Our university team enters a student competition for autonomous underwater vehicles and needs a vehicle for this season.
It swims a pool course alone, driven by propellers, and practises on a data cable.

1. Quantity: one a year, built to order.
2. It works in fresh or chlorinated water to 6 m, sealed to IP68 at that depth.
3. A run lasts 25 minutes at a mean 300 W. Our chargers suit 22.2 V lithium packs.
4. It drives ahead and astern, turns on the spot, dives, and holds its nose level. Divers work beside it, so propellers turn at 3,000 rpm at most.
5. It fits a crate 1.2 m long, 0.75 m wide and 0.9 m high with its own cables plugged in and the practice cable off. Two people lift it: 35 kg at most.
6. With its propellers dead it rises by itself from any depth down to 6 m.
7. A diver can stop every propeller by hand. The computer must keep running.
8. It carries our computer (102 × 102 × 38 mm, 12 V, 25 W), sees ahead and straight down, and measures depth. The practice cable is 10 mm Ethernet.
9. One person changes the battery in ten minutes without opening the electronics. The crew can see water among the electronics from outside.
10. Equipment can be moved between pool sessions with hand tools and no new holes.
11. Materials, bought parts and outside work should stay under $15,000. Students assemble it.
12. The department workshop that builds it turns, mills, welds, saws, routes, folds sheet and prints plastics. Local suppliers cast, mould, plate, grind, form wire, cut by laser and water jet, and make circuit boards.

The designer's answer:

The awkward demand is number 6. The vehicle must weigh a little less than the water it displaces, at every depth, so mass and volume are one question. Each litre of dry room that I add needs a kilogram to sink it, and the limit is 35 kg.

The loads are modest. Six metres of water press with 1,000 × 9.81 × 6 = 59 kPa. Set down on two feet, a 30 kg vehicle puts 30 × 9.81 / 2 = 147 N on each. For each thruster I take 50 N and 0.8 N m as the worst case. A run needs 300 W × 25/60 h = 125 Wh. A 22.2 V, 16 Ah pack holds 355 Wh, which covers two runs with reserve.

**Where the dry room goes**

A long horizontal tube is the obvious hull. At 152.4 mm diameter it needs 847 mm to displace what I want. A vertical thruster at each end reaches 144 mm out from its crossbar's middle, which makes 1,135 mm, and an 81 mm plug on the end cap takes it past 1.2 m. So the hull stands upright: a 254 mm acrylic tube, 304.8 mm high, with a lid that carries ten ports. Leaks collect on the floor, away from the boards, and the crew sees them through the wall.

The height comes from the contents. Three decks at 92 mm pitch hang under the lid, with 37 mm below for the downward camera and leak probe. The computer and control board share one 224 mm deck. A 420 mm tube would give easier wiring, but it displaces 5.8 litres more, and with ballast the vehicle would pass 35 kg.

The 6.35 mm wall is enough. Even an endless tube buckles only at 2E(t/D)³/(1−ν²) = 0.11 MPa with E = 3,000 MPa, against 0.059 here, and the end plates help. The tube sits in 5 mm deep seats in a routed aluminium base and collar, in elastic sealant. Two 10 mm tie bars hold the plates together, so the sealant only seals. The base is 10 mm thick but thinned to 6 mm inside the tube. As a simply supported disc the floor sees 1.24 × 0.059 × 112²/6² = 25 MPa. The sight glass's hole can at most triple that locally, to 75 MPa, against about 240 MPa at yield for 6061-T6.

The battery could live in the hull too, but every change would then open eight lid screws over the electronics with wet hands. It gets its own acrylic pod, 101.6 mm across, under the frame. The pod hangs on two studs with thumb nuts at one end and a pin at the other. The pack rides on a printed sled fixed to the pod's cover, so both come out together and the plugs are parted in the open.

**A frame that can be rearranged**

A welded tube frame would be lighter, but each moved sensor would mean a new hole. I use 25.4 mm slotted aluminium bar, 19 lengths and 6.35 m in all, joined by 42 sawn angle brackets with M6 screws and drop-in nuts. It needs little beyond sawing, drilling and tapping, which also keeps the cost down. The rails stand 381 mm apart between centres, which leaves 50.8 mm on each side of the hull. The upper rails are 914.4 mm long and carry the thrusters. The lower frame carries hull, pod and legs.

The side thrusters' screws have their heads in the rails' outer slots, and the key reaches them through the rail. Two holes would tie a thruster to one place, so each upper rail has a row of six at the screws' own 25.4 mm spacing. They run from the float's tape to the bow crossbar's bracket and give five places over 4 × 25.4 = 102 mm.

**Four thrusters of one kind**

Six thrusters would also control roll and sway, which nobody asks for, and would add two motors, drivers and wet connectors to the bill. Four suffice: two along the sides for driving and turning, two upright at the ends for depth and pitch. Buoyancy above the weight holds roll. A 113 mm duct can't fit in the 50.8 mm beside the hull, so the side pair hangs outside, with axes 546 mm apart. The end pair stands 931 mm apart.

I estimate 38 N and 0.34 N m for a 95 mm, three-bladed propeller of 50 mm pitch at 3,000 rpm. A frameless motor rated 0.45 N m at that speed, 0.8 peak, drives it directly. A smaller geared motor would add a gearbox to every thruster and gain nothing I need. The same figures hold for all four axes:

- The 2.5 mm drive pin carries 0.8 N m / 6.33 mm = 126 N on each side, or 26 MPa in shear.
- Two 608 bearings, pressed on the shaft and bonded in the barrel, take thrust both ways. Their static rating is over 1 kN each, against 50 N.
- A side thruster pushes 70 mm out from the rail's face. That is 3.5 N m over screws 25.4 mm apart, or 138 N in an M5.
- An end thruster's plate bears on a bar face with 10.3 mm from screw line to edge: 50 × 75 / 10.3 = 364 N, shared by two M6 screws.

The stern crossbar lies flush with the rails' ends, so it has brackets on one side only. A screw into each of its ends stops it turning.

Barrel, head and nose are turned and join on M44 × 1 threads with O-rings. Two lip seals with grease between them sit in an acetal cartridge that pulls out once the duct is off. Propellers, tail cones and ducts are printed in PA12, because moulds make no sense for four. A steel sleeve in the propeller's hub takes the nut's pull. Each duct stands 3 mm off the blades on four 4 mm spring wires rooted in the barrel's metal.

**Staying afloat at six metres**

Two foam tubes, 60 mm across and 660 mm long, are taped on the upper rails and add 3.5 litres. Rigid foam would keep its volume at depth, but the soft tube is cheaper. The price is squeeze: if it were all gas it would lose 3.5 × (1 − 101/160) = 1.3 litres at 6 m. So I trim for about 1.4 kg afloat at the surface. Soft pouches tied round the legs protect the pool floor. The stern pair, 0.7 kg of steel shot each, is also the ballast; the bow pair, 0.15 kg of plastic pellets each, only pads the legs.

**Power, cables and the diver's hand**

The pack feeds a 50 A fuse in the pod and then a power board with a soft-start switch, two relays and a 10 A fuse for each motor driver. A red paddle at the stern moves a magnet under a sealed reed switch. That switch holds both the relays and the soft start, while the computer has its own branch. The drivers sit against the lid's underside, which the water cools.

Thruster cables are 8 mm and the battery cable 17 mm. The stern thruster's long loop could wash into the right propeller when going astern, so it is tied to the stiff battery cable. The practice cable is clipped to the left lower rail, which takes its pull off the plug. A second, sealed camera looks ahead from the bow crossbar.

**Building and opening it**

Lower frame first, then posts, upper frame, legs and pod hanger. Thrusters, bow camera and switch follow, then hull, rack, pod and floats. The rack lifts out with the lid and stands on its own 35 mm feet. Each vent closes after its lid or cover is screwed down.

**Check against the brief**

- One a year: met; nothing needs a mould or die.
- 6 m and IP68: strength met by the sums above, as lid and pod are thicker for their width than hull tube and floor; sealing to be tested, first under vacuum.
- Chlorinated water: corrosion isn't shown, as stainless screws sit in bare aluminium; whether to anodise it must be settled before release.
- 25 minutes at 300 W on 22.2 V: met, with 355 Wh against 125.
- Motion: to be tested in the pool. Propeller speed: 3,000 rpm at the motor's rating, and each driver is set to go no faster; to be tested with a freshly charged pack and light load, where only that limit holds it down.
- Crate: met, at 1,046 × 659 mm and about 770 mm high over the cable arches, in 1,200 × 750 × 900 mm.
- Mass: met, at about 30 kg by estimate.
- Rising from 6 m: to be tested. I estimate 0.17 to 0.55 kg of lift there, but the sum is good only to 0.3 kg. At worst it is 0.13 kg too heavy, so the stern pouches must be lightened in the pool until it rises.
- Diver's stop: met by the circuit; to be tested on the practice cable.
- Computer, both views, depth and Ethernet: met as fitted. How warm the computer's 25 W makes the closed hull isn't shown and has to be worked out.
- Battery change: met without opening the hull; ten minutes to be tested.
- View of leaks: met. Moving equipment: met by the slots for bow camera, switch and end thrusters, and for the side thrusters by the rows of key holes, with five places each.
- Cost: not costed; materials, bought parts and outside work must be priced against the $15,000 before anything is ordered. Stock bar and tube, soft foam, printed parts and four like thrusters serve it.

Two weak spots remain. The side and stern ducts stand outside the frame, and I estimate that 120 to 190 N sideways puts one on its blades, so a hard knock on the wall makes it rub. That stays open: a guard outside these ducts isn't in the model yet and must be added, within the 45 mm that the crate leaves on each side. And because the floats shrink, trim shifts from about 4 degrees bow down at the surface to 2 to 5 degrees bow up at 6 m, which the end thrusters must take out. The thrust for that is still to be calculated; if it is too much, the floats need rigid foam.

design.py (build123d, millimetres) builds the pieces and their assembly, and ends with product, the parts list, where each made piece names the folder of its shop programs. Its other words: bodies: what moves as one, the first standing still; joins: how the copies of a body hold; joints: a tree, each at 0 in the pose drawn; stops: copies that meet at the end of a range; followers: pushed along until they touch; cables: drawn only; order: each copy with the way it comes from, and how far; show: about six seconds of the product at work; yearly: how many are made in a year; spec: the ratings, loads, sizes and flows of such a product; drives: what moves each axis; balances: it walks, flies, swims or balances. Part 1 of 4:

FILE: design.py
"""Student competition AUV: slotted frame, upright clear hull, battery pod and four ducted thrusters."""
import math
from collections import defaultdict
from functools import cache

from build123d import *


# ---------------------------------------------------------------- frame
BAR = 25.4  # 10-series slotted bar
HALF = BAR / 2
BAR_CORNER = 2.4
BAR_BORE = 5
SLOT_MOUTH, SLOT_LIP, SLOT_DEPTH = 6.5, 2.2, 8.2
SLOT_WIDE, SLOT_SHOULDER, SLOT_FLOOR = 14.4, 3.9, 5.8
UPPER_RAIL, LOWER_RAIL, CROSSBAR = 914.4, 482.6, 355.6
END_POST, LEG = 177.8, 190.5
MIDDLE_POST = END_POST - BAR
RAIL_X = CROSSBAR / 2 + HALF
LOW_Z = 222  # underside of the lower frame
TOP_Z = LOW_Z + END_POST  # underside of the upper frame
TOP_MID = TOP_Z + HALF
POST_Y = LOWER_RAIL / 2 + HALF
MIDDLE_POST_Y = -12
STERN_Y = -474  # end of the upper rails at the battery plug
UPPER_CROSS_Y = (STERN_Y + HALF, 294)
LOWER_CROSS_Y = (-181, 121, 201)
LEG_Y = (LOWER_CROSS_Y[0], LOWER_CROSS_Y[2])
RAIL_TAP = 17  # depth of the M6 in each end of a lower rail and of the stern crossbar
KEY_HOLE = 5  # lets the key through a bar to a screw whose head lies in its far slot
BRACKET_LEG, BRACKET_WALL, BRACKET_WIDE = 25, 3, 22
NUT_LONG, NUT_END, NUT_WIDE, NUT_EDGE, NUT_THICK = 17, 6, 10.6, 3.2, 5  # a drop-in nut, with its thread near one end
NUT_NOSE = (5.9, 0.9)  # stands in the slot's mouth
NUT_BALL, NUT_BALL_AT = 3, 7.5  # sprung against the slot's floor, so that the nut stays where it is put
SLOT_CLIP = (20, 12, 1.5)  # spreads the pull of a screw whose head lies in a slot over both lips
CLIP_Y, CLIP_WIDE, CLIP_WALL, CLIP_TAB, CLIP_SCREW = -190, 15, 2.3, 1.6, 14  # holds the tether on the left lower rail
TETHER_D = 10
BATTERY_CABLE_D, SLEEVE_WALL = 17, 1.5
CLEAR = {3: 3.4, 4: 4.5, 5: 5.5, 6: 6.6, 8: 9}  # clearance holes
PITCH = {3: 0.5, 4: 0.7, 5: 0.8, 6: 1, 8: 1.25}

# ---------------------------------------------------------------- feet and floats
SOLE_LOBE = (118, 58, 52, 0, 10, 22)  # length, width, height, place of its middle, rise of its tips, length of the seams there
UPPER_LOBE = (92, 58, 48, 40, -3, 14)
BOW_FOLD = (116, 34, 20, 35, -2, 16)  # the bow pouches are less full, and their hems stand out between the lobes
SEAM_T = 4
FOOT_LEAN, FOOT_OFFSET = 14, 5  # the lobes lean across the leg, and the sole lies beside its axis
FOOT_SEAT, FOOT_SLACK = LOW_Z - LEG, 0.4
SOLE_Z = math.hypot(SOLE_LOBE[2] / 2 * math.cos(math.radians(FOOT_LEAN)), SOLE_LOBE[1] / 2 * math.sin(math.radians(FOOT_LEAN)))
WAIST, WAIST_Z = (33, 16), 47  # half axes and height of the tie that draws the pouch in
TIE_BAND, TIE_HEAD, TIE_TAIL, TIE_ANGLE = (3.6, 1.2), 5, 32, -40
TIE_HOLE = 5  # the tie also passes through the leg, so that the pouch can't slide off
FOOT_TURNS = (0, 0, -90, 0)
FLOAT_D, FLOAT_BORE, FLOAT_LONG, FLOAT_SINK = 60, 16, 660, 1
FLOAT_Y = STERN_Y + 4
FLOAT_Z = TOP_Z + BAR + FLOAT_D / 2 - FLOAT_SINK
BAND_WIDE, BAND_THICK, BAND_Y = 50, 0.6, (-395, 42)

# ---------------------------------------------------------------- hull
HULL_Y = (LOWER_CROSS_Y[0] + LOWER_CROSS_Y[1]) / 2
BASE_D, BASE_T, TAB_WIDE, TAB_BLEND, TAB_CORNER = 279.4, 10, 127, 30, 6
TAB_Y = LOWER_CROSS_Y[1] - HULL_Y
BASE_HOLES = [(x, y) for y in (-TAB_Y, TAB_Y) for x in (-45, 45)]
BASE_SLOT = 9.6  # the bow pair is slotted, for the scatter of the crossbars' places
WELL_D, FLOOR_T = 224, 6  # the floor is thinned inside the tube, which leaves buoyancy for the ballast
HULL_D, HULL_HIGH = 254, 304.8
HULL_WALL, BOND_GAP, BOND_DEPTH = 6.35, 1.2, 5  # the gap takes a cast tube's scatter, and is filled with elastic sealant
BOND_LINE = 1  # of sealant at each end of the tube
TIE_D, TIE_TAP, TIE_BARS = 10, 14, [(0, -153), (0, 153)]  # they hold the collar to the base, so that the sealant only seals
BOND_GROOVE = (HULL_D / 2 - HULL_WALL - BOND_GAP, HULL_D / 2 + BOND_GAP)
FLANGE_D, LOBES, LOBE_AT, LOBE_R, LOBE_BLEND = 330, 8, 163, 13, 12
LOBE_HOLES = [(LOBE_AT * math.cos(a), LOBE_AT * math.sin(a)) for a in (math.radians(360 / LOBES * (k + 0.5)) for k in range(LOBES))]
COLLAR_T, LID_T = 12, 12
COLLAR_BORE, COLLAR_LEAD = 238, 2  # its chamfers run out to the tube's bore, and lead the decks through
LID_RING = (279, 3.53)  # O-ring bore and cord
LID_GROOVE = (4.6, 2.7)  # its groove, wide and deep
DOWEL_D, DOWEL_LONG, DOWEL_HOLE, DOWEL_SUNK = 5, 16, 5.1, 8  # bonded in a blind hole
DOWEL_AT = (156, 0)  # lets the lid on one way only
BASE_Z = LOW_Z + BAR
TUBE_Z = BASE_Z + BASE_T - BOND_DEPTH + BOND_LINE
COLLAR_Z = TUBE_Z + HULL_HIGH + BOND_LINE - BOND_DEPTH
TIE_LONG = COLLAR_Z - BASE_Z - BASE_T
LID_Z = COLLAR_Z + COLLAR_T
PORT_CIRCLE = 88  # the lid's ports, by their angles
PORT_ANGLES = {"battery": -72, "kill": -108, "stern": -18, "bow": 18, "left": 72, "right": 108, "vent": 135, "camera": 158, "depth": 180, "tether": 202}
PORTS = {n: (PORT_CIRCLE * math.cos(math.radians(a)), PORT_CIRCLE * math.sin(math.radians(a))) for n, a in PORT_ANGLES.items()}
THRUSTER_PORTS, SMALL_PORTS = ("right", "left", "stern", "bow"), ("kill", "tether", "camera")
# Bulkhead connectors: post and its pitch, post length, nut across flats and height, body and its height, plug and its length, cable
SMALL_BULKHEAD = dict(post=12.7, pitch=1.27, long=20, flats=19, nut=5, body=15.5, high=24, plug=22, plug_long=52, cable=11, seal="Port seal")  # 1/2-20
THRUSTER_BULKHEAD = dict(post=19.05, pitch=1.588, long=21, flats=27, nut=6, body=22, high=26, plug=30, plug_long=58, cable=11, seal="Thruster port seal")  # 3/4-16
POWER_BULKHEAD = dict(post=25.4, pitch=1.814, long=23, flats=34, nut=8, body=30, high=28, plug=40, plug_long=70, cable=22, seal="Power port seal")  # 1-14
PORT_SEALS = {"Vent seal": (8, 1.5), "Port seal": (15, 1.5), "Thruster port seal": (22, 2), "Power port seal": (29, 2), "Glass seal": (32, 2), "Pod port seal": (42, 2.5)}  # bore and cord
PORT_GROOVE = (1.35, 0.76)  # wide and deep, in cords
SMALL_PORT_D, THRUSTER_PORT_D, POWER_PORT_D = 13, 19.5, 26
DEPTH_THREAD = (13.157, 1.337)  # G1/4
VENT_M, VENT_FLATS, VENT_HIGH = 6, 13, 8
RACK_TAP, DRIVER_TAP = 8.2, 7  # blind, in the lid's underside
HANDLE, HANDLE_GRIP, HANDLE_FOOT, HANDLE_TAP = (137, 20, 45), (97, 33), 10, 7.5  # outside, room for the hand, seat of its screws, their blind threads
HANDLE_X, HANDLE_PITCH = 122, 117
HANDLE_HOLES = [(x, y) for x in (-HANDLE_X, HANDLE_X) for y in (-HANDLE_PITCH / 2, HANDLE_PITCH / 2)]
GLASS_AT = (-85, 0)  # a sight glass in the floor, which looks down between the pod and the left rail
GLASS_THREAD, GLASS_FLATS, GLASS_HEAD, GLASS_VIEW = (30, 1.5), 38, 6, 24
PANE_D, PANE_T, PANE_LIP = 26, 5, 0.5

# ---------------------------------------------------------------- rack, hung under the lid
DECK_D, DECK_T, RACK_POST, RACK_STUD = 224, 2, 90, 7
RACK_FOOT = 35  # longer than leak probe and camera, so that the rack stands on a bench
RACK_POSTS = [(x, y) for x in (-73, 73) for y in (-73, 73)]
DECK_Z = [LID_Z - k * (RACK_POST + DECK_T) for k in (1, 2, 3)]  # undersides
DECK_WAYS = [(x, y) for x in (-88, 88) for y in (-20, 20)]  # for cables and air
PULSE_WAYS, PROBE_WAY, CAMERA_WAY = [(-44, 76), (44, 76)], (34, -76), (-80, -40)
WAY_D, GROMMET_BORE, GROMMET_D, GROMMET_LIP = 30, 24, 37, 2.2
DRIVER_SIZE, DRIVER_EARS = (26, 46, 12), 27
DRIVERS = {"right": -45, "left": -15, "bow": 15, "stern": 45}
DRIVER_HOLES = [(x, y) for x in DRIVERS.values() for y in (-DRIVER_EARS, DRIVER_EARS)]
BOARD_T, BOARD_CORNER, BOARD_HOLE, STANDOFF = 1.6, 3, 3.2, 10
POWER_BOARD, POWER_BOARD_AT = (120, 100), (0, 0)
POWER_HOLES = [(x, y) for x in (-55, 55) for y in (-45, 45)]
POWER_INLET = (20, -41)
POWER_OUTLETS = {"right": (-39, 42), "left": (-13, 42), "bow": (13, 42), "stern": (39, 42)}
POWER_LOGIC, POWER_KILL, POWER_SENSE = (-36, -42), (-52, -20), (-50, 4)
CONTROL_BOARD, CONTROL_BOARD_AT = (90, 54), (0, 65)
CONTROL_HOLES = [(x, y) for x in (-40, 40) for y in (-22, 22)]
CONTROL_PULSES = {"right": (-26, 21), "left": (-13, 21), "bow": (13, 21), "stern": (26, 21)}
CONTROL_LEAK, CONTROL_SUPPLY, CONTROL_FAN = (0, 21), (24, -21), (-37, 11)
CONTROL_DEPTH, CONTROL_SENSE, CONTROL_SERIAL, CONTROL_POD = (2, -21), (-22, -21), (35, 0), (-37, -9)
XT60, XT30, XH2, XH4 = (15.6, 8.2, 24), (10.2, 5.2, 18), (7.4, 5.8, 10), (12.4, 5.8, 10)  # mated plugs
PH2, PH4, KK3 = (6, 4.5, 8), (10, 4.5, 8), (8, 5.8, 14)  # each lead that carries 5 V has a plug of its own, which fits no other socket
XT60_PINS, XT30_PINS = (7.2, 4.5), (5, 2.7)  # pitch and hole
CONVERTER, CONVERTER_AT, CONVERTER_HOLES = (70, 34, 22), (0, -76), [(-26, 0), (26, 0)]
FAN_SIDE, FAN_T, FAN_BORE, FAN_PITCH, FAN_HOLE, FAN_AT = 40, 10, 37.4, 32, 3.5, (0, 80)
FAN_HOLES = [(s * FAN_PITCH / 2, s * FAN_PITCH / 2) for s in (-1, 1)]
COMPUTER, COMPUTER_AT = (102, 102, 38), (0, -26)
COMPUTER_HOLES = [(x, y) for x in (-45, 45) for y in (-45, 45)]
IMU, IMU_AT, IMU_HOLES = (44, 26, 12), (0, -10), [(-16, 0), (16, 0)]
PROBE, PROBE_AT, PROBE_HOLES = (26, 10, 8), (0, -80), [(-8, 0), (8, 0)]
PROBE_GAP = 3  # from its wires to the floor
CAMERA, CAMERA_LENS, CAMERA_HOLES = (32, 32, 12), (14, 16), [(-11, 0), (11, 0)]  # it hangs over the sight glass

# ---------------------------------------------------------------- bow camera: y runs ahead from the middle of the upper bow crossbar, z up from its top
BOW_CAMERA_X = -100  # between bow thruster and left rail, which both lie over 40 degrees off its line of sight
BOW_CAMERA_D, BOW_CAMERA_Y, BOW_CAMERA_AXIS = 38, (-14, 56), 27  # its case, the ends of that, and the height of its axis over its foot
BOW_CAMERA_FOOT, BOW_CAMERA_SCREWS, BOW_CAMERA_TAP = (14, 32), [(0, 22), (0, 40)], 8
FLAT_PORT_D, FLAT_PORT_T, FLAT_PORT_SUNK, BOW_CAMERA_CABLE_D = 28, 4, 1, 6
CAMERA_BRACKET_T, CAMERA_BRACKET_LONG, CAMERA_BRACKET_TONGUE, CAMERA_BRACKET_CORNER = 5, 80, (20, 50), 4
CAMERA_BRACKET_HOLES = [(-29, 0), (29, 0)]  # a driver passes the camera

# ---------------------------------------------------------------- battery pod
POD_D, POD_LONG = 101.6, 394.5
POD_WALL = 6.35
POD_BORE = POD_D - 2 * POD_WALL
POD_SQUARE, POD_CORNER, POD_FLANGE_T, POD_COVER_T = 120, 5, 12, 6
POD_SOCKET, POD_GAP = 7, 0.5  # depth of the tube's socket, and room for its sealant
POD_Y, POD_Z = LOWER_CROSS_Y[0] - HALF, LOW_Z - POD_SQUARE / 2
POD_SCREWS = [(x, y) for x in (-49, 49) for y in (-49, 49)]
POD_HANGERS = [(x, POD_SQUARE / 2 + HALF) for x in (-38, 38)]
POD_STUD, THUMB_NUT, THUMB_FLUTES = 20, (20, 6), 24  # the cover hangs on two studs, which are set hard on the slot's floor
HANGER_WIDE, HANGER_T, HANGER_PITCH, HANGER_EYE = 50, 5, 30, 12  # a plate on the bow crossbar carries the pod's far end on a pin
HANGER_PIN = 10  # the head of an M6 screw
FLANGE_LEAD = 2  # chamfer of the flange's bore
SPIGOT_BORE, SPIGOT_D, SPIGOT_HIGH, SPIGOT_LEAD = 65, 78, 12, 0.5  # a wall on the cover's inside, to which tray and fuse are screwed; a socket passes it to the bulkhead's nut
SPIGOT_GAPS = (21, 12)  # upright, for fuse and leak probe, and level, for the vent
POD_RING, POD_GROOVE = (101.3, 2.62), (3.6, 2)
POD_VENT = (-40, 0)
CAP_D, CAP_T = 107, 7
CAP_SPIGOT, CAP_SOCKET, CAP_LEAD = 6, (10.5, 6), 1  # the blind socket takes the hanger's pin
POD_POST, POD_POST_PITCH, POD_POST_LONG, POD_PORT_D = 38.1, 2.117, 24, 38.6  # 1 1/2-12
POST_FLAT, PORT_FLAT, PORT_CORNER = 17.5, 17.7, 5  # from the axis; the flats keep the bulkhead from turning
POD_NUT = (46, 12)
POD_BODY_D, POD_BODY_LONG, POD_THREAD = 52, 38, (48, 2, 22)
LOCK_RING_D, LOCK_RING_LONG, LOCK_RING_BAND, LOCK_RING_FLUTES = 62, 45, 10, 30
LOCK_LIP_D, LOCK_LIP = 42, 5  # keeps the ring on the plug
POD_PLUG_D, POD_PLUG_TAIL, POD_PLUG_LONG = 62, 36, 132
PACK, PACK_CORNER = (60, 54, 335), 8
TRAY_WALL, TRAY_PLAY = 2.5, 0.5  # printed to suit the measured pack
RIB_ANGLES, RIB_T, RIB_PLAY, RIB_ROOT = (-40, 20, 160, 220), 4, 0.5, 34  # the tray's ribs, their play in the tube, and the radius at which they begin
RIB_LONG, RIB_RAMP = 12, 20  # their land, and the angle of their lead-in
TRAY_LEG, TRAY_LEG_OUT, TRAY_LEG_PLAY = 12, 43.5, 0.25  # width and reach of the tray's legs, and their play on the cover's spigot
TRAY_SCREW_R, TRAY_SCREW_Z, TRAY_SCREW_SINK = 42, 6, 6.4  # where the heads of their screws bear, and the counterbore
PAD, PAD_SQUEEZED = (50, 44, 20), 14.5  # foam between tray and cap
POD_INSIDE = POD_FLANGE_T - POD_SOCKET + POD_LONG - CAP_SPIGOT
TRAY_END = POD_INSIDE - PAD_SQUEEZED  # from the cover
PACK_Z = TRAY_END - TRAY_WALL - TRAY_PLAY - PACK[2]
TRAY_START = PACK_Z - TRAY_PLAY - TRAY_WALL
STRAP_WIDE, STRAP_T, STRAP_Z = 20, 1.5, (110, 285)
XT90, XT90_Z = (21, 42, 10.4), 160  # the pack's plug lies on top of it
FUSE, FUSE_AT, FUSE_LIFT = (20, 12, 18), (0, 33), 1  # its holder hangs by two ears in the spigot's upper gap
FUSE_EAR, FUSE_EAR_T, FUSE_HOLES, FUSE_TAP = 7, 2, [(-14, 0), (14, 0)], 7.5
POD_PROBE, POD_PROBE_AT, SENSE_AT = (12, 6, 4), (0, -39), (-7, -12)  # leak probe, and the plug of the pack's sense lead

# ---------------------------------------------------------------- thruster: z runs to the nose from the tail of the barrel, x to the mount
BODY_D, BARREL_LONG, HEAD_END, NOSE_END = 50.8, 96, 177, 251
TAIL_D, TAIL_LONG, TAIL_ARC = 40, 48, 216
NOSE_BAND_D, NOSE_BAND, NOSE_D = 54, 11, 50
JOINT_D, JOINT_M, JOINT_PITCH, JOINT_LONG = 45, 44, 1, 17  # both threaded joints of the head
JOINT_PLAY, JOINT_SEAL, JOINT_RELIEF, JOINT_UNDERCUT = 0.08, 10, 1.6, 42.4
JOINT_MOUTH = (46, 4.7)  # wider than the O-ring, which so passes the lock screw's hole unharmed
LOCK_AT, LOCK_GROOVE, LOCK_SCREW = 3, 3.15, 4  # a set screw in the barrel stands in a groove of the head, outside the seal
SPANNER_D, SPANNER_DEEP, SPANNER_Z = 5, 5, 18  # for the hook spanner that tightens the barrel
RING_CORD, RING_GROOVE, RING_DEPTH = 1.5, 2.15, 1.2  # radial O-rings
JOINT_RING_AT, JOINT_LAND = 6.2, 9.3
BEARING_D, BEARING_W, SHAFT_D = 22, 7, 8  # 608
BEARING_INNER, BEARING_OUTER = 12.5, 17.5  # where its rings end
BALL_D = 4
WEB_D, BEARING_Z = 14, 8  # the web stops the bearings on one side and the inner lip seal on the other
PRELOAD_WAVE = (17.8, 21.6, 0.3, 1.2)  # bore, outside, sheet and working height
HEAD_START = BARREL_LONG - JOINT_LONG
CARRIER_Z, CARRIER_RIM, CARRIER_LONG, CARRIER_BOSS_D = 72, 3, 10, 28
RETAINER, RETAINER_GROOVE = (39, 43.4, 0.8), (43.5, 1.1)  # bore, outside and thickness; its groove's diameter and width
RETAINER_GAP, RETAINER_NOTCH = 7, 2.6  # a screwdriver in the notch lifts its end out
RETAINER_Z = CARRIER_Z + CARRIER_RIM
FRONT_SEAT = CARRIER_Z + BEARING_W + PRELOAD_WAVE[3]
STATOR_D, STATOR_BORE, STATOR_Z, STATOR_STACK, STATOR_SLOTS = 42, 24, 30, 35, 9
WINDING_D, WINDING_HIGH, WINDING_ROOM = 37, 5, 39
AIR_GAP, ROTOR_BORE, ROTOR_OVER, ROTOR_POLES = 0.4, 12, 2, 6
SHAFT_COLLAR_D, SHAFT_COLLAR, SHAFT_SHOULDER_D = 14, 4, 11.5
SHAFT_END_D, SHAFT_STEP_Z, SHAFT_THREAD_Z, SHAFT_TIP_Z = 6.33, -67, -92, -108
SEAT_ANGLE = 60  # of the cone at that step, on which the hub sleeve seats, and which leads the lip seals on
DRIVE_PIN_D, DRIVE_PIN_LONG, DRIVE_PIN_HOLE, DRIVE_PIN_Z = 2.5, 18, 2.6, -72
CARTRIDGE_D, CARTRIDGE_Z, CARTRIDGE_RING_AT = 22, (-13, 6), 2
SEAL_D, SEAL_W, GREASE_D = 16, 5, 13
HEAD_BORE, HEAD_RECESS_D, HEAD_CHAMBER_Z, HEAD_RECESS_Z = 12, 38, 112, 164
LEAD_D, WIRE_WAY_D, WIRE_WAY_R, BUSH_BORE = 2.6, 4.5, 16.5, 3  # each lead of 1.5 mm2 has a bushed hole of its own
WIRE_WAYS = [(WIRE_WAY_R * math.cos(a), WIRE_WAY_R * math.sin(a)) for a in (math.radians(45 + 90 * k) for k in range(4))]
FLAT_X, FLAT_Z = 24, 121
MOUNT_Z = 145.7
MOUNT_TAP = 12
MOUNT_SCREWS = (MOUNT_Z - HALF, MOUNT_Z + HALF)
SADDLE_T, SADDLE_WIDE, SADDLE_CORNER, SADDLE_Z = 13, 20, 2, (FLAT_Z + 0.5, HEAD_END - 0.5)
STUB_LONG = 33
STUB_VOID = (16, 13)
MOUNT_PLATE, MOUNT_PLATE_T, MOUNT_PLATE_HOLES = (84, 2 * BAR), 5, 32  # a straight driver passes the head to both screws
MOUNT_SINK = 11.4
STAND_OFF = FLAT_X + SADDLE_T + STUB_LONG  # from the axis to the back of the stub
GLAND_Z, CABLE_D, GLAND_END, GLAND_OUT = 170, 8, 184, 31.5
BUNDLE_PITCH, BUNDLE_RUN = (BATTERY_CABLE_D + CABLE_D) / 2, 16  # the stern thruster's cable lies so far along the battery cable, where they are tied together
GLAND_D, GLAND_LEAD, GLAND_SPIGOT, GLAND_RING_AT = 11, 0.6, 5, 1.6  # the reamed entry, and the spigot that seals in it with an O-ring
GLAND_BODY, GLAND_FLANGE, GLAND_FLANGE_T = (11, 12), (15, 13), 2  # the saddle's fork lies over the flange
GLAND_CORNER, GLAND_PLAY = 3.5, 0.2
CONE_LONG, CONE_WAIST_D, CONE_WAIST_Z, CONE_BORE = 65, 25, -44, 10
CONE_SCREW_AT, CONE_SCREW_SEAT, CONE_TAP = 16.5, 6, 7
CONE_SCREWS = [(CONE_SCREW_AT, 0), (0, CONE_SCREW_AT), (-CONE_SCREW_AT, 0), (0, -CONE_SCREW_AT)]
DUCT_Z, DUCT_THROAT, DUCT_D, DUCT_LIP_D, DUCT_TAIL = (-107, -62), 101, 113, 110, (103, 107)
STRUT_D, STRUT_BEND, STRUT_ROOT, STRUT_TIP = 4, 8, (15, -10), (51, -60)  # wire, radius of its bends, and their corners as radius and z
STRUT_ANGLES = range(45, 360, 90)
STRUT_HOLE, STRUT_SOCKET, STRUT_BOSS, STRUT_END_Z = 4.2, 7, 9.5, -76  # its way through the tail cone, and its boss and end in the duct
STRUT_SEAT_D, STRUT_SEAT, STRUT_DEEP = 4.1, 13, 12  # its root stands in the metal of the barrel, which takes a knock on the duct
STRUT_SEATS = [(STRUT_ROOT[0] * math.cos(a), STRUT_ROOT[0] * math.sin(a)) for a in map(math.radians, STRUT_ANGLES)]
HUB_D, HUB_TAIL_D, HUB_Z = 22, 15, (-96, -68)
BLADES, BLADE_PITCH, BLADE_Z = 3, 50, -85  # at 3000 rpm it pushes 38 N and takes 0.34 N m at most, within the motor's rating
BLADE_ROWS = [(6, 15, 3.4), (18, 27, 3), (28, 37, 2.4), (35, 40, 2), (42, 33, 1.7), (45.6, 20, 1.5), (47.4, 6, 1.4)]  # radius, chord, thickness; the tips stay 3 off the duct
SLEEVE_HEAD_D, SLEEVE_D, SLEEVE_HEAD_Z = 14, 9.5, -77  # a steel sleeve, bonded in the hub, takes the whole pull of the nut
SLEEVE_PROUD, SLEEVE_BOND = 0.5, 0.1  # it stands so far out of the hub, which the nut so never squeezes; the bond line
SLEEVE_SLIT, SLEEVE_SLIT_LONG = 2.6, 7  # the drive pin lies in it, and reaches on into the hub
CAP_NUT_M, CAP_NUT_PITCH, CAP_NUT_FLATS, CAP_NUT_HIGH = 6.35, 1.27, 11.1, 16  # 1/4-20
CAP_NUT_THREAD, CAP_NUT_ROOM = 11, 13  # the stud goes through all of the thread and its nylon insert
SIDE_TAIL_Y = -26
SIDE_PLACES = 5  # of a side thruster along its rail, one bar's width apart; this is the sternmost
SIDE_X = RAIL_X + HALF + STAND_OFF
END_TAIL_Z = TOP_MID - MOUNT_Z
END_OUT = HALF + MOUNT_PLATE_T + STAND_OFF
# place of the barrel's tail, way to the mount, way to the nose, hand, turn of the struts
THRUSTERS = {
    "right": ((SIDE_X, SIDE_TAIL_Y, TOP_MID), (-1, 0, 0), (0, 1, 0), "Right", 15),
    "left": ((-SIDE_X, SIDE_TAIL_Y, TOP_MID), (1, 0, 0), (0, 1, 0), "Left", -15),
    "stern": ((0, UPPER_CROSS_Y[0] - END_OUT, END_TAIL_Z), (0, 1, 0), (0, 0, 1), "Right", 10),
    "bow": ((0, UPPER_CROSS_Y[1] + END_OUT, END_TAIL_Z), (0, -1, 0), (0, 0, 1), "Left", 45),
}

# ---------------------------------------------------------------- kill switch: x outward from the pivot, y from the crossbar, z down from its underside
SWITCH_X = -130
SWITCH_BODY, SWITCH_FROM = (62, 28, 25), -40
SWITCH_SCREWS = (-9, -31)
PIVOT_Y, PIVOT_D, PIVOT_LONG, PIVOT_M, PIVOT_THREAD = 12, 8, 10, 6, 11
PLUNGER_M, PLUNGER_LONG, PLUNGER_BALL, PLUNGER_STROKE, PLUNGER_GAP = 8, 16, 4.5, 1.5, 0.3  # its nose stands so far off the paddle
DETENT_R, DETENT_ANGLE, DIMPLE_D = 14, -15, 3.6  # a dimple for armed and one for killed; about 350 N mm turn the paddle out of either
REED_D, REED_LONG, REED_X, REED_DOWN = 6, 19, -18, 5.5
PADDLE_T, PADDLE_SWING, PADDLE_CORNER = 6.6, 70, 5
PADDLE_FLAG = [(34, -8), (28, 36), (10, 36), (0, 14), (-25, 8), (-25, -8)]
STOP_AT = 11  # a dowel in a slot of the paddle
MAGNET_D, MAGNET_T, THRUST_WASHER = 6, 3, 1.6  # 6.6 mT at the reed when armed, 0.3 when killed

BOTTOM = (Align.CENTER, Align.CENTER, Align.MIN)
TOP = (Align.CENTER, Align.CENTER, Align.MAX)


# ================================================================ sketches that several pieces share
def half_section(points):
    """A turned outline on XZ, from (radius, z); a third number is the radius of the arc that ends there."""
    with BuildSketch(Plane.XZ) as section:
        with BuildLine():
            for a, b in zip(points, [*points[1:], points[0]]):
                RadiusArc(a[:2], b[:2], b[2]) if len(b) > 2 else Line(a[:2], b[:2])
        make_face()
    return section.sketch


def slot_outline(face):
    """A T-slot in a face that lies so far from the middle, toward +y."""
    side = [(SLOT_MOUTH / 2, 0), (SLOT_MOUTH / 2, SLOT_LIP), (SLOT_WIDE / 2, SLOT_LIP), (SLOT_WIDE / 2, SLOT_SHOULDER), (SLOT_FLOOR / 2, SLOT_DEPTH)]
    return [(u, face - d) for u, d in side[::-1]] + [(-u, face - d) for u, d in side]


@cache
def bar_section():
    with BuildSketch() as section:
        RectangleRounded(BAR, BAR, BAR_CORNER)
        with PolarLocations(0, 4):
            Polygon(*slot_outline(HALF), align=None, mode=Mode.SUBTRACT)
        fillet([v for v in section.vertices() if abs(max(abs(v.X), abs(v.Y)) - HALF) < 0.01 and min(abs(v.X), abs(v.Y)) < SLOT_MOUTH], 0.8)
        Circle(BAR_BORE / 2, mode=Mode.SUBTRACT)
    return section.sketch


@cache
def stub_section():
    with BuildSketch() as section:
        RectangleRounded(BAR, 2 * BAR, BAR_CORNER)
        with PolarLocations(0, 2):
            Polygon(*slot_outline(BAR), align=None, mode=Mode.SUBTRACT)
        RectangleRounded(*STUB_VOID, 2, mode=Mode.SUBTRACT)
        with Locations((0, -HALF), (0, HALF)):
            Circle(CLEAR[5] / 2, mode=Mode.SUBTRACT)
    return section.sketch


@cache
def flange_outline():
    with BuildSketch() as outline:
        Circle(FLANGE_D / 2)
        with Locations(*LOBE_HOLES):
            Circle(LOBE_R)
        fillet([v for v in outline.vertices() if abs(math.hypot(v.X, v.Y) - FLANGE_D / 2) < 0.01 and abs(v.Y) > 1], LOBE_BLEND)
    return outline.sketch


@cache
def base_outline():
    with BuildSketch() as outline:
        Circle(BASE_D / 2)
        RectangleRounded(TAB_WIDE, 2 * TAB_Y + BAR, TAB_CORNER)
        fillet([v for v in outline.vertices() if abs(math.hypot(v.X, v.Y) - BASE_D / 2) < 0.01 and abs(v.Y) > 1], TAB_BLEND)
    return outline.sketch


def ring_groove(ring, groove):
    """Inner and outer radius of a face groove."""
    middle = (ring[0] + ring[1]) / 2
    return middle - groove[0] / 2, middle + groove[0] / 2


def annulus(inner, outer, z):
    with BuildSketch(Plane.XY.offset(z)) as ring:
        Circle(outer)
        Circle(inner, mode=Mode.SUBTRACT)
    return ring.sketch


def discs(places, d, plane):
    with BuildSketch(plane) as sketch:
        with Locations(*places):
            Circle(d / 2)
    return sketch.sketch


def hexagon(flats, z):
    with BuildSketch(Plane.XY.offset(z)) as sketch:
        RegularPolygon(flats / 2, 6, major_radius=False)
    return sketch.sketch


def shifted(places, by):
    return [(x + by[0], y + by[1]) for x, y in places]


# ================================================================ frame
def plain_bar(length):
    with BuildPart() as bar:
        extrude(bar_section(), length)
    return bar.part


UPPER_RAIL_HOLES = [HALF, *(SIDE_TAIL_Y + MOUNT_SCREWS[0] - STERN_Y + k * BAR for k in range(SIDE_PLACES + 1))]


def make_upper_rail():
    with BuildPart() as rail:
        extrude(bar_section(), UPPER_RAIL)
        extrude(discs([(0, z) for z in UPPER_RAIL_HOLES], KEY_HOLE, Plane.YZ), HALF, both=True, mode=Mode.SUBTRACT)  # to the screws of the stern crossbar, and of a side thruster in each of its places
    return rail.part


def tapped_bar(length):
    with BuildPart() as bar:
        extrude(bar_section(), length)
        with Locations((0, 0, 0), (0, 0, length - RAIL_TAP)):
            Cylinder(3, RAIL_TAP, align=BOTTOM, mode=Mode.SUBTRACT)
    return bar.part


def make_lower_rail():
    return tapped_bar(LOWER_RAIL)


def make_stern_crossbar():
    """Each end has a screw beside its bracket's, so that the stern thruster can't turn it."""
    return tapped_bar(CROSSBAR)


def make_crossbar():
    return plain_bar(CROSSBAR)


def make_end_post():
    with BuildPart() as post:
        extrude(bar_section(), END_POST)
        extrude(discs([(0, HALF)], KEY_HOLE, Plane.XZ), HALF, both=True, mode=Mode.SUBTRACT)
    return post.part


def make_middle_post():
    return plain_bar(MIDDLE_POST)


def make_leg():
    with BuildPart() as leg:
        extrude(bar_section(), LEG)
        extrude(discs([(0, WAIST_Z - FOOT_SEAT)], TIE_HOLE, Plane.YZ), HALF, both=True, mode=Mode.SUBTRACT)
    return leg.part


def make_corner_bracket():
    with BuildPart() as bracket:
        with BuildSketch(Plane.XZ):
            Rectangle(BRACKET_LEG, BRACKET_WALL, align=Align.MIN)
            Rectangle(BRACKET_WALL, BRACKET_LEG, align=Align.MIN)
        extrude(amount=BRACKET_WIDE / 2, both=True)
        extrude(discs([(HALF, 0)], CLEAR[6], Plane.XY), BRACKET_WALL, mode=Mode.SUBTRACT)
        extrude(discs([(0, HALF)], CLEAR[6], Plane.YZ), BRACKET_WALL, mode=Mode.SUBTRACT)
    return bracket.part


def make_slot_nut():
    with BuildPart() as nut:
        with BuildSketch(Plane.YZ.offset(-NUT_END)):
            side = [(NUT_WIDE / 2 + NUT_EDGE - NUT_THICK, -NUT_THICK), (NUT_WIDE / 2, -NUT_EDGE), (NUT_WIDE / 2, 0), (NUT_NOSE[0] / 2, 0), (NUT_NOSE[0] / 2, NUT_NOSE[1])]
            Polygon(*side, *[(-u, v) for u, v in side[::-1]], align=None)
        extrude(amount=NUT_LONG)
        Hole(3)
        with Locations((NUT_BALL_AT, 0, SLOT_LIP - SLOT_DEPTH)):
            Sphere(NUT_BALL / 2, align=BOTTOM)
    return nut.part


def make_slot_clip():
    with BuildPart() as clip:
        with BuildSketch():
            RectangleRounded(*SLOT_CLIP[:2], 2)
            Circle(CLEAR[6] / 2, mode=Mode.SUBTRACT)
        extrude(amount=SLOT_CLIP[2])
    return clip.part


def make_tether_clip():
    """The tether runs along y, above the origin."""
    r = TETHER_D / 2 + CLIP_WALL
    with BuildPart() as clip:
        with BuildSketch(Plane.XZ):
            Rectangle(CLIP_SCREW + CLIP_WIDE / 2, CLIP_TAB, align=Align.MIN)
            with Locations((0, r)):
                Circle(r)
                Circle(TETHER_D / 2, mode=Mode.SUBTRACT)
        extrude(amount=CLIP_WIDE / 2, both=True)
        with Locations((CLIP_SCREW, 0)):
            Hole(CLEAR[6] / 2)
    return clip.part


def bundle_outline(more):
    """The taut way round the battery cable, at the origin, and a thruster cable beside it."""
    large, small = BATTERY_CABLE_D / 2 + more, CABLE_D / 2 + more
    lean = math.acos((large - small) / BUNDLE_PITCH)
    side = [(BUNDLE_PITCH + small * math.cos(lean), small * math.sin(lean)), (large * math.cos(lean), large * math.sin(lean))]
    with BuildSketch() as outline:
        Polygon(*side, *[(u, -v) for u, v in side[::-1]], align=None)
        Circle(large)
        with Locations((BUNDLE_PITCH, 0)):
            Circle(small)
    return outline.sketch


def make_cable_tie():
    """Its tail is cut off at the head."""
    wide, thick = TIE_BAND
    with BuildPart() as tie:
        extrude(bundle_outline(thick), wide / 2, both=True)
        with Locations((BUNDLE_PITCH + CABLE_D / 2 + thick / 2, 0)):
            Box(TIE_HEAD, TIE_HEAD, wide, align=(Align.MIN, Align.CENTER, Align.CENTER))
        extrude(bundle_outline(0), wide / 2, both=True, mode=Mode.SUBTRACT)
    return tie.part


def lobe(length, width, height, middle, rise, seam):
    """Half of a folded pouch, along x with y up, which is pinched to a seam at both ends."""
    with BuildPart() as lump:
        for k in range(-7, 8):
            t = math.sin(math.radians(k * 9)) / math.sin(math.radians(63))
            full = (1 - t * t) ** 0.85
            with BuildSketch(Plane.YZ.offset(t * length / 2)):
                with Locations((middle + rise * t * t, 0)):
                    Ellipse((seam + full * (height - seam)) / 2, (SEAM_T + full * (width - SEAM_T)) / 2)
        loft()
    return lump.part


FOOT_STANDING = Pos(0, FOOT_OFFSET, SOLE_Z) * Rot(90 + FOOT_LEAN, 0, 0)  # stands the lobes on the floor, about the leg's axis
WAIST_PLANE = Plane(Pos(0, 0, WAIST_Z) * Rot(FOOT_LEAN, 0, 0))


def make_foot(*folds):
    """A soft ballast pouch, as it lies when folded round the end of a leg and tied."""
    with BuildPart() as pouch:
        with Locations(FOOT_STANDING):
            add([lobe(*sizes) for sizes in (SOLE_LOBE, UPPER_LOBE, *folds)])
        with BuildSketch(WAIST_PLANE):
            Circle(SOLE_LOBE[0])
            Ellipse(*WAIST, mode=Mode.SUBTRACT)
            Rectangle(SOLE_LOBE[0], TIE_BAND[1] + 0.2)
        extrude(amount=TIE_BAND[0] / 2 + 0.1, both=True, mode=Mode.SUBTRACT)
        with BuildSketch(Plane.XY.offset(FOOT_SEAT)):
            RectangleRounded(BAR + FOOT_SLACK, BAR + FOOT_SLACK, BAR_CORNER)
        extrude(amount=LEG, mode=Mode.SUBTRACT)
    return pouch.part


def make_foot_tie():
    wide, thick = TIE_BAND
    turn = math.radians(TIE_ANGLE)
    with BuildPart() as tie:
        with BuildSketch(WAIST_PLANE):
            Ellipse(WAIST[0] + thick, WAIST[1] + thick)
            with Locations(Pos((WAIST[0] + thick) * math.cos(turn), (WAIST[1] + thick) * math.sin(turn)) * Rot(0, 0, TIE_ANGLE)):
                Rectangle(TIE_HEAD, TIE_HEAD, align=(Align.MIN, Align.CENTER))
                Rectangle(TIE_TAIL, thick, align=(Align.MIN, Align.CENTER))
            Ellipse(*WAIST, mode=Mode.SUBTRACT)
            Rectangle(2 * WAIST[0] + thick, thick)
        extrude(amount=wide / 2, both=True)
    return tie.part


def make_float():
    with BuildPart() as noodle:
        extrude(annulus(FLOAT_BORE / 2, FLOAT_D / 2, 0), FLOAT_LONG)
    return noodle.part


def band_outline(more):
    """The taut way round rail and float, with the rail's middle at the origin and y up."""
    high, corner, small, large = FLOAT_Z - TOP_MID, HALF - BAR_CORNER, BAR_CORNER + more, FLOAT_D / 2 + more
    lean = math.atan2(high + corner, -corner) - math.acos((small - large) / math.hypot(corner, high + corner))
    low, up = (corner + small * math.cos(lean), -corner + small * math.sin(lean)), (large * math.cos(lean), high + large * math.sin(lean))
    with BuildSketch() as outline:
        Polygon((corner, -corner), low, up, (-up[0], up[1]), (-low[0], low[1]), (-corner, -corner), align=None)
        with Locations((0, -corner)):
            SlotCenterToCenter(2 * corner, 2 * small)
        with Locations((0, high)):
            Circle(large)
    return outline.sketch


def make_float_band():
    with BuildPart() as band:
        extrude(band_outline(BAND_THICK), BAND_WIDE)
        extrude(band_outline(0), BAND_WIDE, mode=Mode.SUBTRACT)
    return band.part


# ================================================================ hull
@cache
def base_holes():
    with BuildSketch() as holes:
        with Locations(*BASE_HOLES[:2]):
            Circle(CLEAR[6] / 2)
        with Locations(*BASE_HOLES[2:]):
            SlotOverall(BASE_SLOT, CLEAR[6], rotation=90)
    return holes.sketch


def make_base_plate():
    with BuildPart() as plate:
        extrude(base_outline(), BASE_T)
        extrude(annulus(*BOND_GROOVE, BASE_T), -BOND_DEPTH, mode=Mode.SUBTRACT)
        extrude(discs([(0, 0)], WELL_D, Plane.XY.offset(FLOOR_T)), BASE_T, mode=Mode.SUBTRACT)
        extrude(base_holes(), BASE_T, mode=Mode.SUBTRACT)
        with Locations(GLASS_AT):
            Hole(GLASS_THREAD[0] / 2)
        with Locations(*TIE_BARS), Locations(Rot(180, 0, 0)):
            CounterSinkHole(CLEAR[5] / 2, MOUNT_SINK / 2, counter_sink_angle=90)
    return plate.part


def make_sight_glass():
    """Screws into the floor from inside, and ends flush with the underside."""
    with BuildPart() as mount:
        extrude(hexagon(GLASS_FLATS, 0), GLASS_HEAD)
        Cylinder(GLASS_THREAD[0] / 2, FLOOR_T, align=TOP)
        Hole(GLASS_VIEW / 2)
        extrude(discs([(0, 0)], PANE_D + 0.04, Plane.XY.offset(PANE_LIP - FLOOR_T)), PANE_T, mode=Mode.SUBTRACT)
        add(port_groove("Glass seal"), mode=Mode.SUBTRACT)
    return mount.part


def make_sight_glass_pane():
    with BuildPart() as pane:
        extrude(discs([(0, 0)], PANE_D, Plane.XY.offset(PANE_LIP - FLOOR_T)), PANE_T)
    return pane.part


def make_tie_bar():
    with BuildPart() as tie:
        Cylinder(TIE_D / 2, TIE_LONG, align=BOTTOM)
        with Locations((0, 0, 0), (0, 0, TIE_LONG - TIE_TAP)):
            Cylinder(2.5, TIE_TAP, align=BOTTOM, mode=Mode.SUBTRACT)
    return tie.part


def make_hull_tube():
    with BuildPart() as tube:
        extrude(annulus(HULL_D / 2 - HULL_WALL, HULL_D / 2, 0), HULL_HIGH)
    return tube.part


def sealant_bead(inner):
    """Round one end of the tube, from the floor of its groove."""
    with BuildPart() as bead:
        extrude(annulus(inner, BOND_GROOVE[1], 0), BOND_DEPTH)
        extrude(annulus(HULL_D / 2 - HULL_WALL, HULL_D / 2, BOND_LINE), BOND_DEPTH, mode=Mode.SUBTRACT)
    return bead.part


def make_base_sealant():
    return sealant_bead(BOND_GROOVE[0])


def make_collar_sealant():
    return sealant_bead(HULL_D / 2 - HULL_WALL)


def make_hull_collar():
    with BuildPart() as collar:
        extrude(flange_outline(), COLLAR_T)
        Hole(COLLAR_BORE / 2)
        Cylinder(BOND_GROOVE[1], BOND_DEPTH, align=BOTTOM, mode=Mode.SUBTRACT)  # rebate for the tube
        chamfer([e for e in collar.edges().filter_by(GeomType.CIRCLE) if abs(e.radius - COLLAR_BORE / 2) < 0.01], COLLAR_LEAD)
        extrude(annulus(*ring_groove(LID_RING, LID_GROOVE), COLLAR_T), -LID_GROOVE[1], mode=Mode.SUBTRACT)
        with Locations(*LOBE_HOLES):
            Hole(3)
        with Locations(*[(x, y, COLLAR_T) for x, y in TIE_BARS]):
            CounterSinkHole(CLEAR[5] / 2, MOUNT_SINK / 2, counter_sink_angle=90)
        extrude(discs([DOWEL_AT], DOWEL_HOLE, Plane.XY.offset(COLLAR_T)), -DOWEL_SUNK, mode=Mode.SUBTRACT)
    return collar.part


def make_hull_lid():
    with BuildPart() as lid:
        extrude(flange_outline(), LID_T)
        for places, d in lid_holes():
            with Locations(*places):
                Hole(d / 2)
        extrude(discs(RACK_POSTS, 4, Plane.XY), RACK_TAP, mode=Mode.SUBTRACT)
        extrude(discs(DRIVER_HOLES, 3, Plane.XY), DRIVER_TAP, mode=Mode.SUBTRACT)
        extrude(discs(HANDLE_HOLES, 5, Plane.XY.offset(LID_T)), -HANDLE_TAP, mode=Mode.SUBTRACT)
    return lid.part


def lid_holes():
    return [(LOBE_HOLES, CLEAR[6]), ([DOWEL_AT], CLEAR[6]), ([PORTS[n] for n in SMALL_PORTS], SMALL_PORT_D), ([PORTS[n] for n in THRUSTER_PORTS], THRUSTER_PORT_D),
            ([PORTS["battery"]], POWER_PORT_D), ([PORTS["vent"]], VENT_M), ([PORTS["depth"]], DEPTH_THREAD[0])]

def make_lid_handle():
    long, wide, high = HANDLE
    with BuildPart() as handle:
        with BuildSketch(Plane.YZ):
            RectangleRounded(long, 2 * high, 20)
            RectangleRounded(HANDLE_GRIP[0], 2 * HANDLE_GRIP[1], 10, mode=Mode.SUBTRACT)
            Rectangle(long, high, align=(Align.CENTER, Align.MAX), mode=Mode.SUBTRACT)
        extrude(amount=wide / 2, both=True)
        fillet([e for e in handle.edges() if abs(e.center().X) > wide / 4 and e.center().Z > 1], 3)
        with Locations((0, -HANDLE_PITCH / 2, high), (0, HANDLE_PITCH / 2, high)):
            CounterBoreHole(CLEAR[5] / 2, 5, high - HANDLE_FOOT)
    return handle.part


def o_ring(bore, cord):
    with BuildPart() as ring:
        Torus((bore + cord) / 2, cord / 2)
    return ring.part


def port_groove(seal, way=1):
    """The room for a fitting's O-ring, in the face that seats on z = 0."""
    wide, deep = (PORT_SEALS[seal][1] * k for k in PORT_GROOVE)
    with BuildPart() as groove:
        extrude(annulus(*ring_groove(PORT_SEALS[seal], (wide, deep)), 0), way * deep)
    return groove.part


def bulkhead(size):
    """Seats on z = 0; the post points down."""
    with BuildPart() as socket:
        Cylinder(size["post"] / 2, size["long"], align=TOP)
        extrude(hexagon(size["flats"] + 3, 0), size["nut"] + 2)
        Cylinder(size["body"] / 2, size["high"], align=BOTTOM)
        add(port_groove(size["seal"]), mode=Mode.SUBTRACT)
    return socket.part


def bulkhead_plug(size):
    """A moulded plug with its locking sleeve, in the bulkhead's coordinates."""
    start, sleeve, end = size["nut"] + 3, size["high"] + 8, size["nut"] + 3 + size["plug_long"]
    r, tail = size["plug"] / 2, size["cable"] / 2
    with BuildPart() as plug:
        revolve(half_section([(size["body"] / 2, start), (r - 1, start), (r, start + 1), (r, sleeve - 1), (r - 1, sleeve), (r - 3, sleeve), (r - 3, sleeve + 10),
                              (tail, end), (0, end), (0, size["high"]), (size["body"] / 2, size["high"])]))
    return plug.part


def nut(flats, high, thread):
    with BuildPart() as part:
        extrude(hexagon(flats, 0), high)
        Hole(thread / 2)
    return part.part


def make_vent_plug():
    with BuildPart() as plug:
        extrude(hexagon(VENT_FLATS, 0), VENT_HIGH)
        Cylinder(VENT_M / 2, POD_COVER_T, align=TOP)
        add(port_groove("Vent seal"), mode=Mode.SUBTRACT)
    return plug.part


def make_depth_sensor():
    with BuildPart() as sensor:
        Cylinder(DEPTH_THREAD[0] / 2, LID_T, align=BOTTOM)
        extrude(hexagon(22, 0), -8)
        Cylinder(8.5, 30, align=TOP)
        add(port_groove("Port seal", -1), mode=Mode.SUBTRACT)
        extrude(discs([(0, 0)], 3, Plane.XY.offset(LID_T)), -8, mode=Mode.SUBTRACT)  # pressure port
    return sensor.part


# ================================================================ rack
def deck(holes):
    with BuildPart() as plate:
        with BuildSketch():
            Circle(DECK_D / 2)
            for places, d in [(RACK_POSTS, CLEAR[4]), *holes]:
                with Locations(*places):
                    Circle(d / 2, mode=Mode.SUBTRACT)
        extrude(amount=DECK_T)
    return plate.part


def make_power_deck():
    screws = shifted(POWER_HOLES, POWER_BOARD_AT) + shifted(CONVERTER_HOLES, CONVERTER_AT) + shifted(FAN_HOLES, FAN_AT)
    return deck([(screws, CLEAR[3]), ([FAN_AT], FAN_BORE), (DECK_WAYS + PULSE_WAYS, WAY_D)])


def make_computer_deck():
    return deck([(shifted(CONTROL_HOLES, CONTROL_BOARD_AT) + shifted(COMPUTER_HOLES, COMPUTER_AT), CLEAR[3]), (DECK_WAYS, WAY_D)])


def make_sensor_deck():
    screws = shifted(IMU_HOLES, IMU_AT) + shifted(PROBE_HOLES, PROBE_AT) + shifted(CAMERA_HOLES, GLASS_AT)
    return deck([(screws, CLEAR[3]), ([*DECK_WAYS[2:], PROBE_WAY, CAMERA_WAY], WAY_D)])


def make_grommet():
    r, hole, out, low = GROMMET_BORE / 2, WAY_D / 2, GROMMET_D / 2, -DECK_T - GROMMET_LIP
    with BuildPart() as grommet:
        revolve(half_section([(r, low), (out, low), (out, -DECK_T), (hole, -DECK_T), (hole, 0), (out, 0), (out, GROMMET_LIP), (r, GROMMET_LIP)]))
    return grommet.part


def standoff(length):
    with BuildPart() as post:
        extrude(hexagon(8, 0), -length)
        Cylinder(2, RACK_STUD, align=BOTTOM)
        extrude(discs([(0, 0)], 4, Plane.XY.offset(-length)), 10, mode=Mode.SUBTRACT)
    return post.part


def bare_board(size, holes):
    with BuildPart() as board:
        with BuildSketch():
            RectangleRounded(*size, BOARD_CORNER)
            with Locations(*holes):
                Circle(BOARD_HOLE / 2, mode=Mode.SUBTRACT)
        extrude(amount=BOARD_T)
    return board.part


def make_power_board():
    with BuildPart() as board:
        add(bare_board(POWER_BOARD, POWER_HOLES))
        for sockets, (pitch, d) in (([POWER_INLET], XT60_PINS), ([*POWER_OUTLETS.values(), POWER_LOGIC], XT30_PINS)):
            with Locations(*sockets), GridLocations(pitch, 0, 2, 1):
                Hole(d / 2)
    return board.part


def make_control_board():
    return bare_board(CONTROL_BOARD, CONTROL_HOLES)


def unit(size, holes=(), corner=2, fins=0):
    """The case of a bought unit, with M3 holes in its underside and cooling fins on top."""
    with BuildPart() as case:
        with BuildSketch():
            RectangleRounded(*size[:2], corner)
        extrude(amount=size[2])
        if holes:
            extrude(discs(holes, 3, Plane.XY), 6, mode=Mode.SUBTRACT)
        if fins:
            with Locations((0, 0, size[2])):
                with GridLocations(size[0] / (fins + 1), 0, fins, 1):
                    Box(size[0] / (fins + 1) / 2, size[1], size[2] / 4, align=TOP, mode=Mode.SUBTRACT)
    return case.part


def make_motor_driver():
    with BuildPart() as driver:
        with BuildSketch():
            RectangleRounded(DRIVER_SIZE[0], 2 * DRIVER_EARS + 8, 3)
            with Locations((0, -DRIVER_EARS), (0, DRIVER_EARS)):
                Circle(CLEAR[3] / 2, mode=Mode.SUBTRACT)
        extrude(amount=-2)  # the heat spreader, against the lid
        Box(*DRIVER_SIZE, align=TOP)
    return driver.part


def make_fan():
    with BuildPart() as fan:
        add(unit((FAN_SIDE, FAN_SIDE, FAN_T), corner=3))
        Hole(FAN_BORE / 2)
        with GridLocations(FAN_PITCH, FAN_PITCH, 2, 2):
            Hole(FAN_HOLE / 2)
        Cylinder(10, FAN_T, align=BOTTOM)
        with PolarLocations(14.5, 7):
            with Locations(Location((0, 0, FAN_T / 2), (35, 0, 0))):
                Box(10, 9, 0.8)
    return fan.part


def make_camera():
    with BuildPart() as camera:
        add(unit(CAMERA, CAMERA_HOLES))
        Cylinder(CAMERA_LENS[0] / 2, CAMERA[2] + CAMERA_LENS[1], align=BOTTOM)
    return camera.part


def make_leak_probe():
    """Two bare wires that end just over the hull's floor."""
    with BuildPart() as probe:
        add(unit(PROBE, PROBE_HOLES))
        extrude(discs([(-2, 0), (2, 0)], 1.2, Plane.XY), DECK_Z[2] - BASE_Z - FLOOR_T - PROBE_GAP)
    return probe.part


# ================================================================ bow camera
BOW_CAMERA_FRONT = Plane((0, BOW_CAMERA_Y[1], BOW_CAMERA_AXIS), (1, 0, 0), (0, 1, 0))


def make_bow_camera():
    """A sealed camera with a flat port; it stands on its foot, on z = 0."""
    with BuildPart() as camera:
        extrude(discs([(0, 0)], BOW_CAMERA_D, BOW_CAMERA_FRONT), BOW_CAMERA_Y[0] - BOW_CAMERA_Y[1])
        chamfer(camera.edges().filter_by(GeomType.CIRCLE), 1.5)
        with Locations((0, (BOW_CAMERA_SCREWS[0][1] + BOW_CAMERA_SCREWS[1][1]) / 2)):
            Box(*BOW_CAMERA_FOOT, BOW_CAMERA_AXIS, align=BOTTOM)
        extrude(discs(BOW_CAMERA_SCREWS, 5, Plane.XY), BOW_CAMERA_TAP, mode=Mode.SUBTRACT)
        extrude(discs([(0, 0)], FLAT_PORT_D + 0.04, BOW_CAMERA_FRONT), -FLAT_PORT_SUNK - FLAT_PORT_T, mode=Mode.SUBTRACT)
    return camera.part


def make_flat_port():
    with BuildPart() as pane:
        extrude(discs([(0, 0)], FLAT_PORT_D, BOW_CAMERA_FRONT.offset(-FLAT_PORT_SUNK)), -FLAT_PORT_T)
    return pane.part


def make_camera_bracket():
    with BuildPart() as bracket:
        with BuildSketch() as outline:
            Rectangle(CAMERA_BRACKET_LONG, BAR)
            Rectangle(*CAMERA_BRACKET_TONGUE, align=(Align.CENTER, Align.MIN))
            fillet(outline.vertices(), CAMERA_BRACKET_CORNER)
        extrude(amount=CAMERA_BRACKET_T)
        for holes, d in ((CAMERA_BRACKET_HOLES, CLEAR[6]), (BOW_CAMERA_SCREWS, CLEAR[5])):
            with Locations(*holes):
                Hole(d / 2)
    return bracket.part


# ================================================================ battery pod: z runs from the cover's inner face into the pod, y is up
@cache
def pod_port():
    with BuildSketch() as port:
        Circle(POD_PORT_D / 2)
        with Locations((0, PORT_FLAT)):
            Rectangle(POD_PORT_D, POD_PORT_D, align=(Align.CENTER, Align.MIN), mode=Mode.SUBTRACT)
        fillet([v for v in port.vertices() if abs(v.Y - PORT_FLAT) < 0.01], PORT_CORNER)
    return port.sketch


def tray_screw_seat(angle):
    return Rot(0, 0, angle) * Plane.YZ.offset(TRAY_SCREW_R).location * Pos(0, TRAY_SCREW_Z)


def make_pod_cover():
    inner, outer = SPIGOT_BORE / 2, SPIGOT_D / 2
    with BuildPart() as cover:
        revolve(half_section([(inner, 0), (outer, 0), (outer, SPIGOT_HIGH - SPIGOT_LEAD), (outer - SPIGOT_LEAD, SPIGOT_HIGH), (inner, SPIGOT_HIGH)]))
        with BuildSketch():
            Rectangle(SPIGOT_GAPS[0], POD_SQUARE)
            Rectangle(POD_SQUARE, SPIGOT_GAPS[1])
        extrude(amount=SPIGOT_HIGH, mode=Mode.SUBTRACT)
        for angle in RIB_ANGLES:
            extrude(discs([(0, 0)], 3, Plane(tray_screw_seat(angle))), inner - 1 - TRAY_SCREW_R, mode=Mode.SUBTRACT)
        extrude(discs(shifted(FUSE_HOLES, FUSE_AT), 3, Plane.XY.offset(SPIGOT_HIGH)), -FUSE_TAP, mode=Mode.SUBTRACT)
        with BuildSketch():
            with Locations((0, HALF)):
                RectangleRounded(POD_SQUARE, POD_SQUARE + BAR, POD_CORNER)
        extrude(amount=-POD_COVER_T)
        extrude(pod_port(), -POD_COVER_T, mode=Mode.SUBTRACT)
        for places, d in ((POD_SCREWS, CLEAR[5]), (POD_HANGERS, CLEAR[6]), ([POD_VENT], VENT_M)):
            with Locations(*places):
                Hole(d / 2)
    return cover.part


def make_pod_flange():
    with BuildPart() as flange:
        with BuildSketch():
            RectangleRounded(POD_SQUARE, POD_SQUARE - 1, POD_CORNER)
        extrude(amount=POD_FLANGE_T)
        with Locations((0, 0, POD_FLANGE_T)):
            CounterBoreHole(POD_BORE / 2, POD_D / 2 + POD_GAP, POD_SOCKET)
        Cone(POD_BORE / 2 + FLANGE_LEAD, POD_BORE / 2, FLANGE_LEAD, align=BOTTOM, mode=Mode.SUBTRACT)
        extrude(annulus(*ring_groove(POD_RING, POD_GROOVE), 0), POD_GROOVE[1], mode=Mode.SUBTRACT)
        with Locations(*POD_SCREWS):
            Hole(2.5)
    return flange.part


def make_pod_tube():
    with BuildPart() as tube:
        extrude(annulus(POD_BORE / 2, POD_D / 2, 0), POD_LONG)
    return tube.part


CAP_SPIGOT_R = POD_BORE / 2 - 0.1  # turned to suit the tube's measured bore
CAP_OUTSIDE = [(CAP_SPIGOT_R - 1, -CAP_SPIGOT), (CAP_SPIGOT_R, 1 - CAP_SPIGOT), (CAP_SPIGOT_R, 0), (CAP_D / 2 - 0.5, 0), (CAP_D / 2, 0.5), (CAP_D / 2, CAP_T - 2), (CAP_D / 2 - 2, CAP_T, -2)]


def make_pod_cap():
    r, floor = CAP_SOCKET[0] / 2, CAP_T - CAP_SOCKET[1]
    with BuildPart() as cap:
        revolve(half_section([(0, -CAP_SPIGOT), *CAP_OUTSIDE, (r + CAP_LEAD, CAP_T), (r, CAP_T - CAP_LEAD), (r, floor), (0, floor)]))
    return cap.part


HANGER_SCREWS = [(-HANGER_PITCH / 2, 0), (HANGER_PITCH / 2, 0)]
HANGER_PIN_AT = (0, (CAP_SOCKET[0] - HANGER_PIN) / 2 - POD_SQUARE / 2 - HALF)  # the roof of the cap's socket lies on the pin


@cache
def hanger_blank():
    with BuildSketch() as blank:
        with Locations((HALF - HANGER_WIDE / 2, 0), (HANGER_WIDE / 2 - HALF, 0)):
            Circle(HALF)
        with Locations(HANGER_PIN_AT):
            Circle(HANGER_EYE)
        (x, y), span = (HANGER_WIDE / 2 - HALF, 0), math.hypot(HANGER_WIDE / 2 - HALF, HANGER_PIN_AT[1])
        lean = math.atan2(HANGER_PIN_AT[1], -x) + math.acos((HALF - HANGER_EYE) / span)  # of the flanks, which touch both rounds
        side = [(HANGER_EYE * math.cos(lean), HANGER_PIN_AT[1] + HANGER_EYE * math.sin(lean)), (x + HALF * math.cos(lean), y + HALF * math.sin(lean)), (x, HALF)]
        Polygon(*side, *[(-u, v) for u, v in side[::-1]], align=None)
        with Locations(*HANGER_SCREWS):
            Circle(CLEAR[6] / 2, mode=Mode.SUBTRACT)
    return blank.sketch


def make_pod_hanger():
    with BuildPart() as hanger:
        extrude(hanger_blank(), HANGER_T)
        with Locations(HANGER_PIN_AT):
            Hole(3)
    return hanger.part


def make_thumb_nut():
    d, high = THUMB_NUT
    with BuildPart() as thumb:
        Cylinder(d / 2, high, align=BOTTOM)
        with PolarLocations(d / 2 + 0.3, THUMB_FLUTES):
            Cylinder(0.8, high, align=BOTTOM, mode=Mode.SUBTRACT)  # knurl
        Hole(3)
    return thumb.part


def tray_outline(more, z):
    """The tray's outside, level with the top of the pack, or a line so much further out."""
    wall = TRAY_PLAY + TRAY_WALL
    with BuildSketch(Plane.XY.offset(z)) as outline:
        with Locations((0, -wall / 2)):
            RectangleRounded(PACK[0] + 2 * (wall + more), PACK[1] + wall + 2 * more, PACK_CORNER + wall + more)
    return outline.sketch
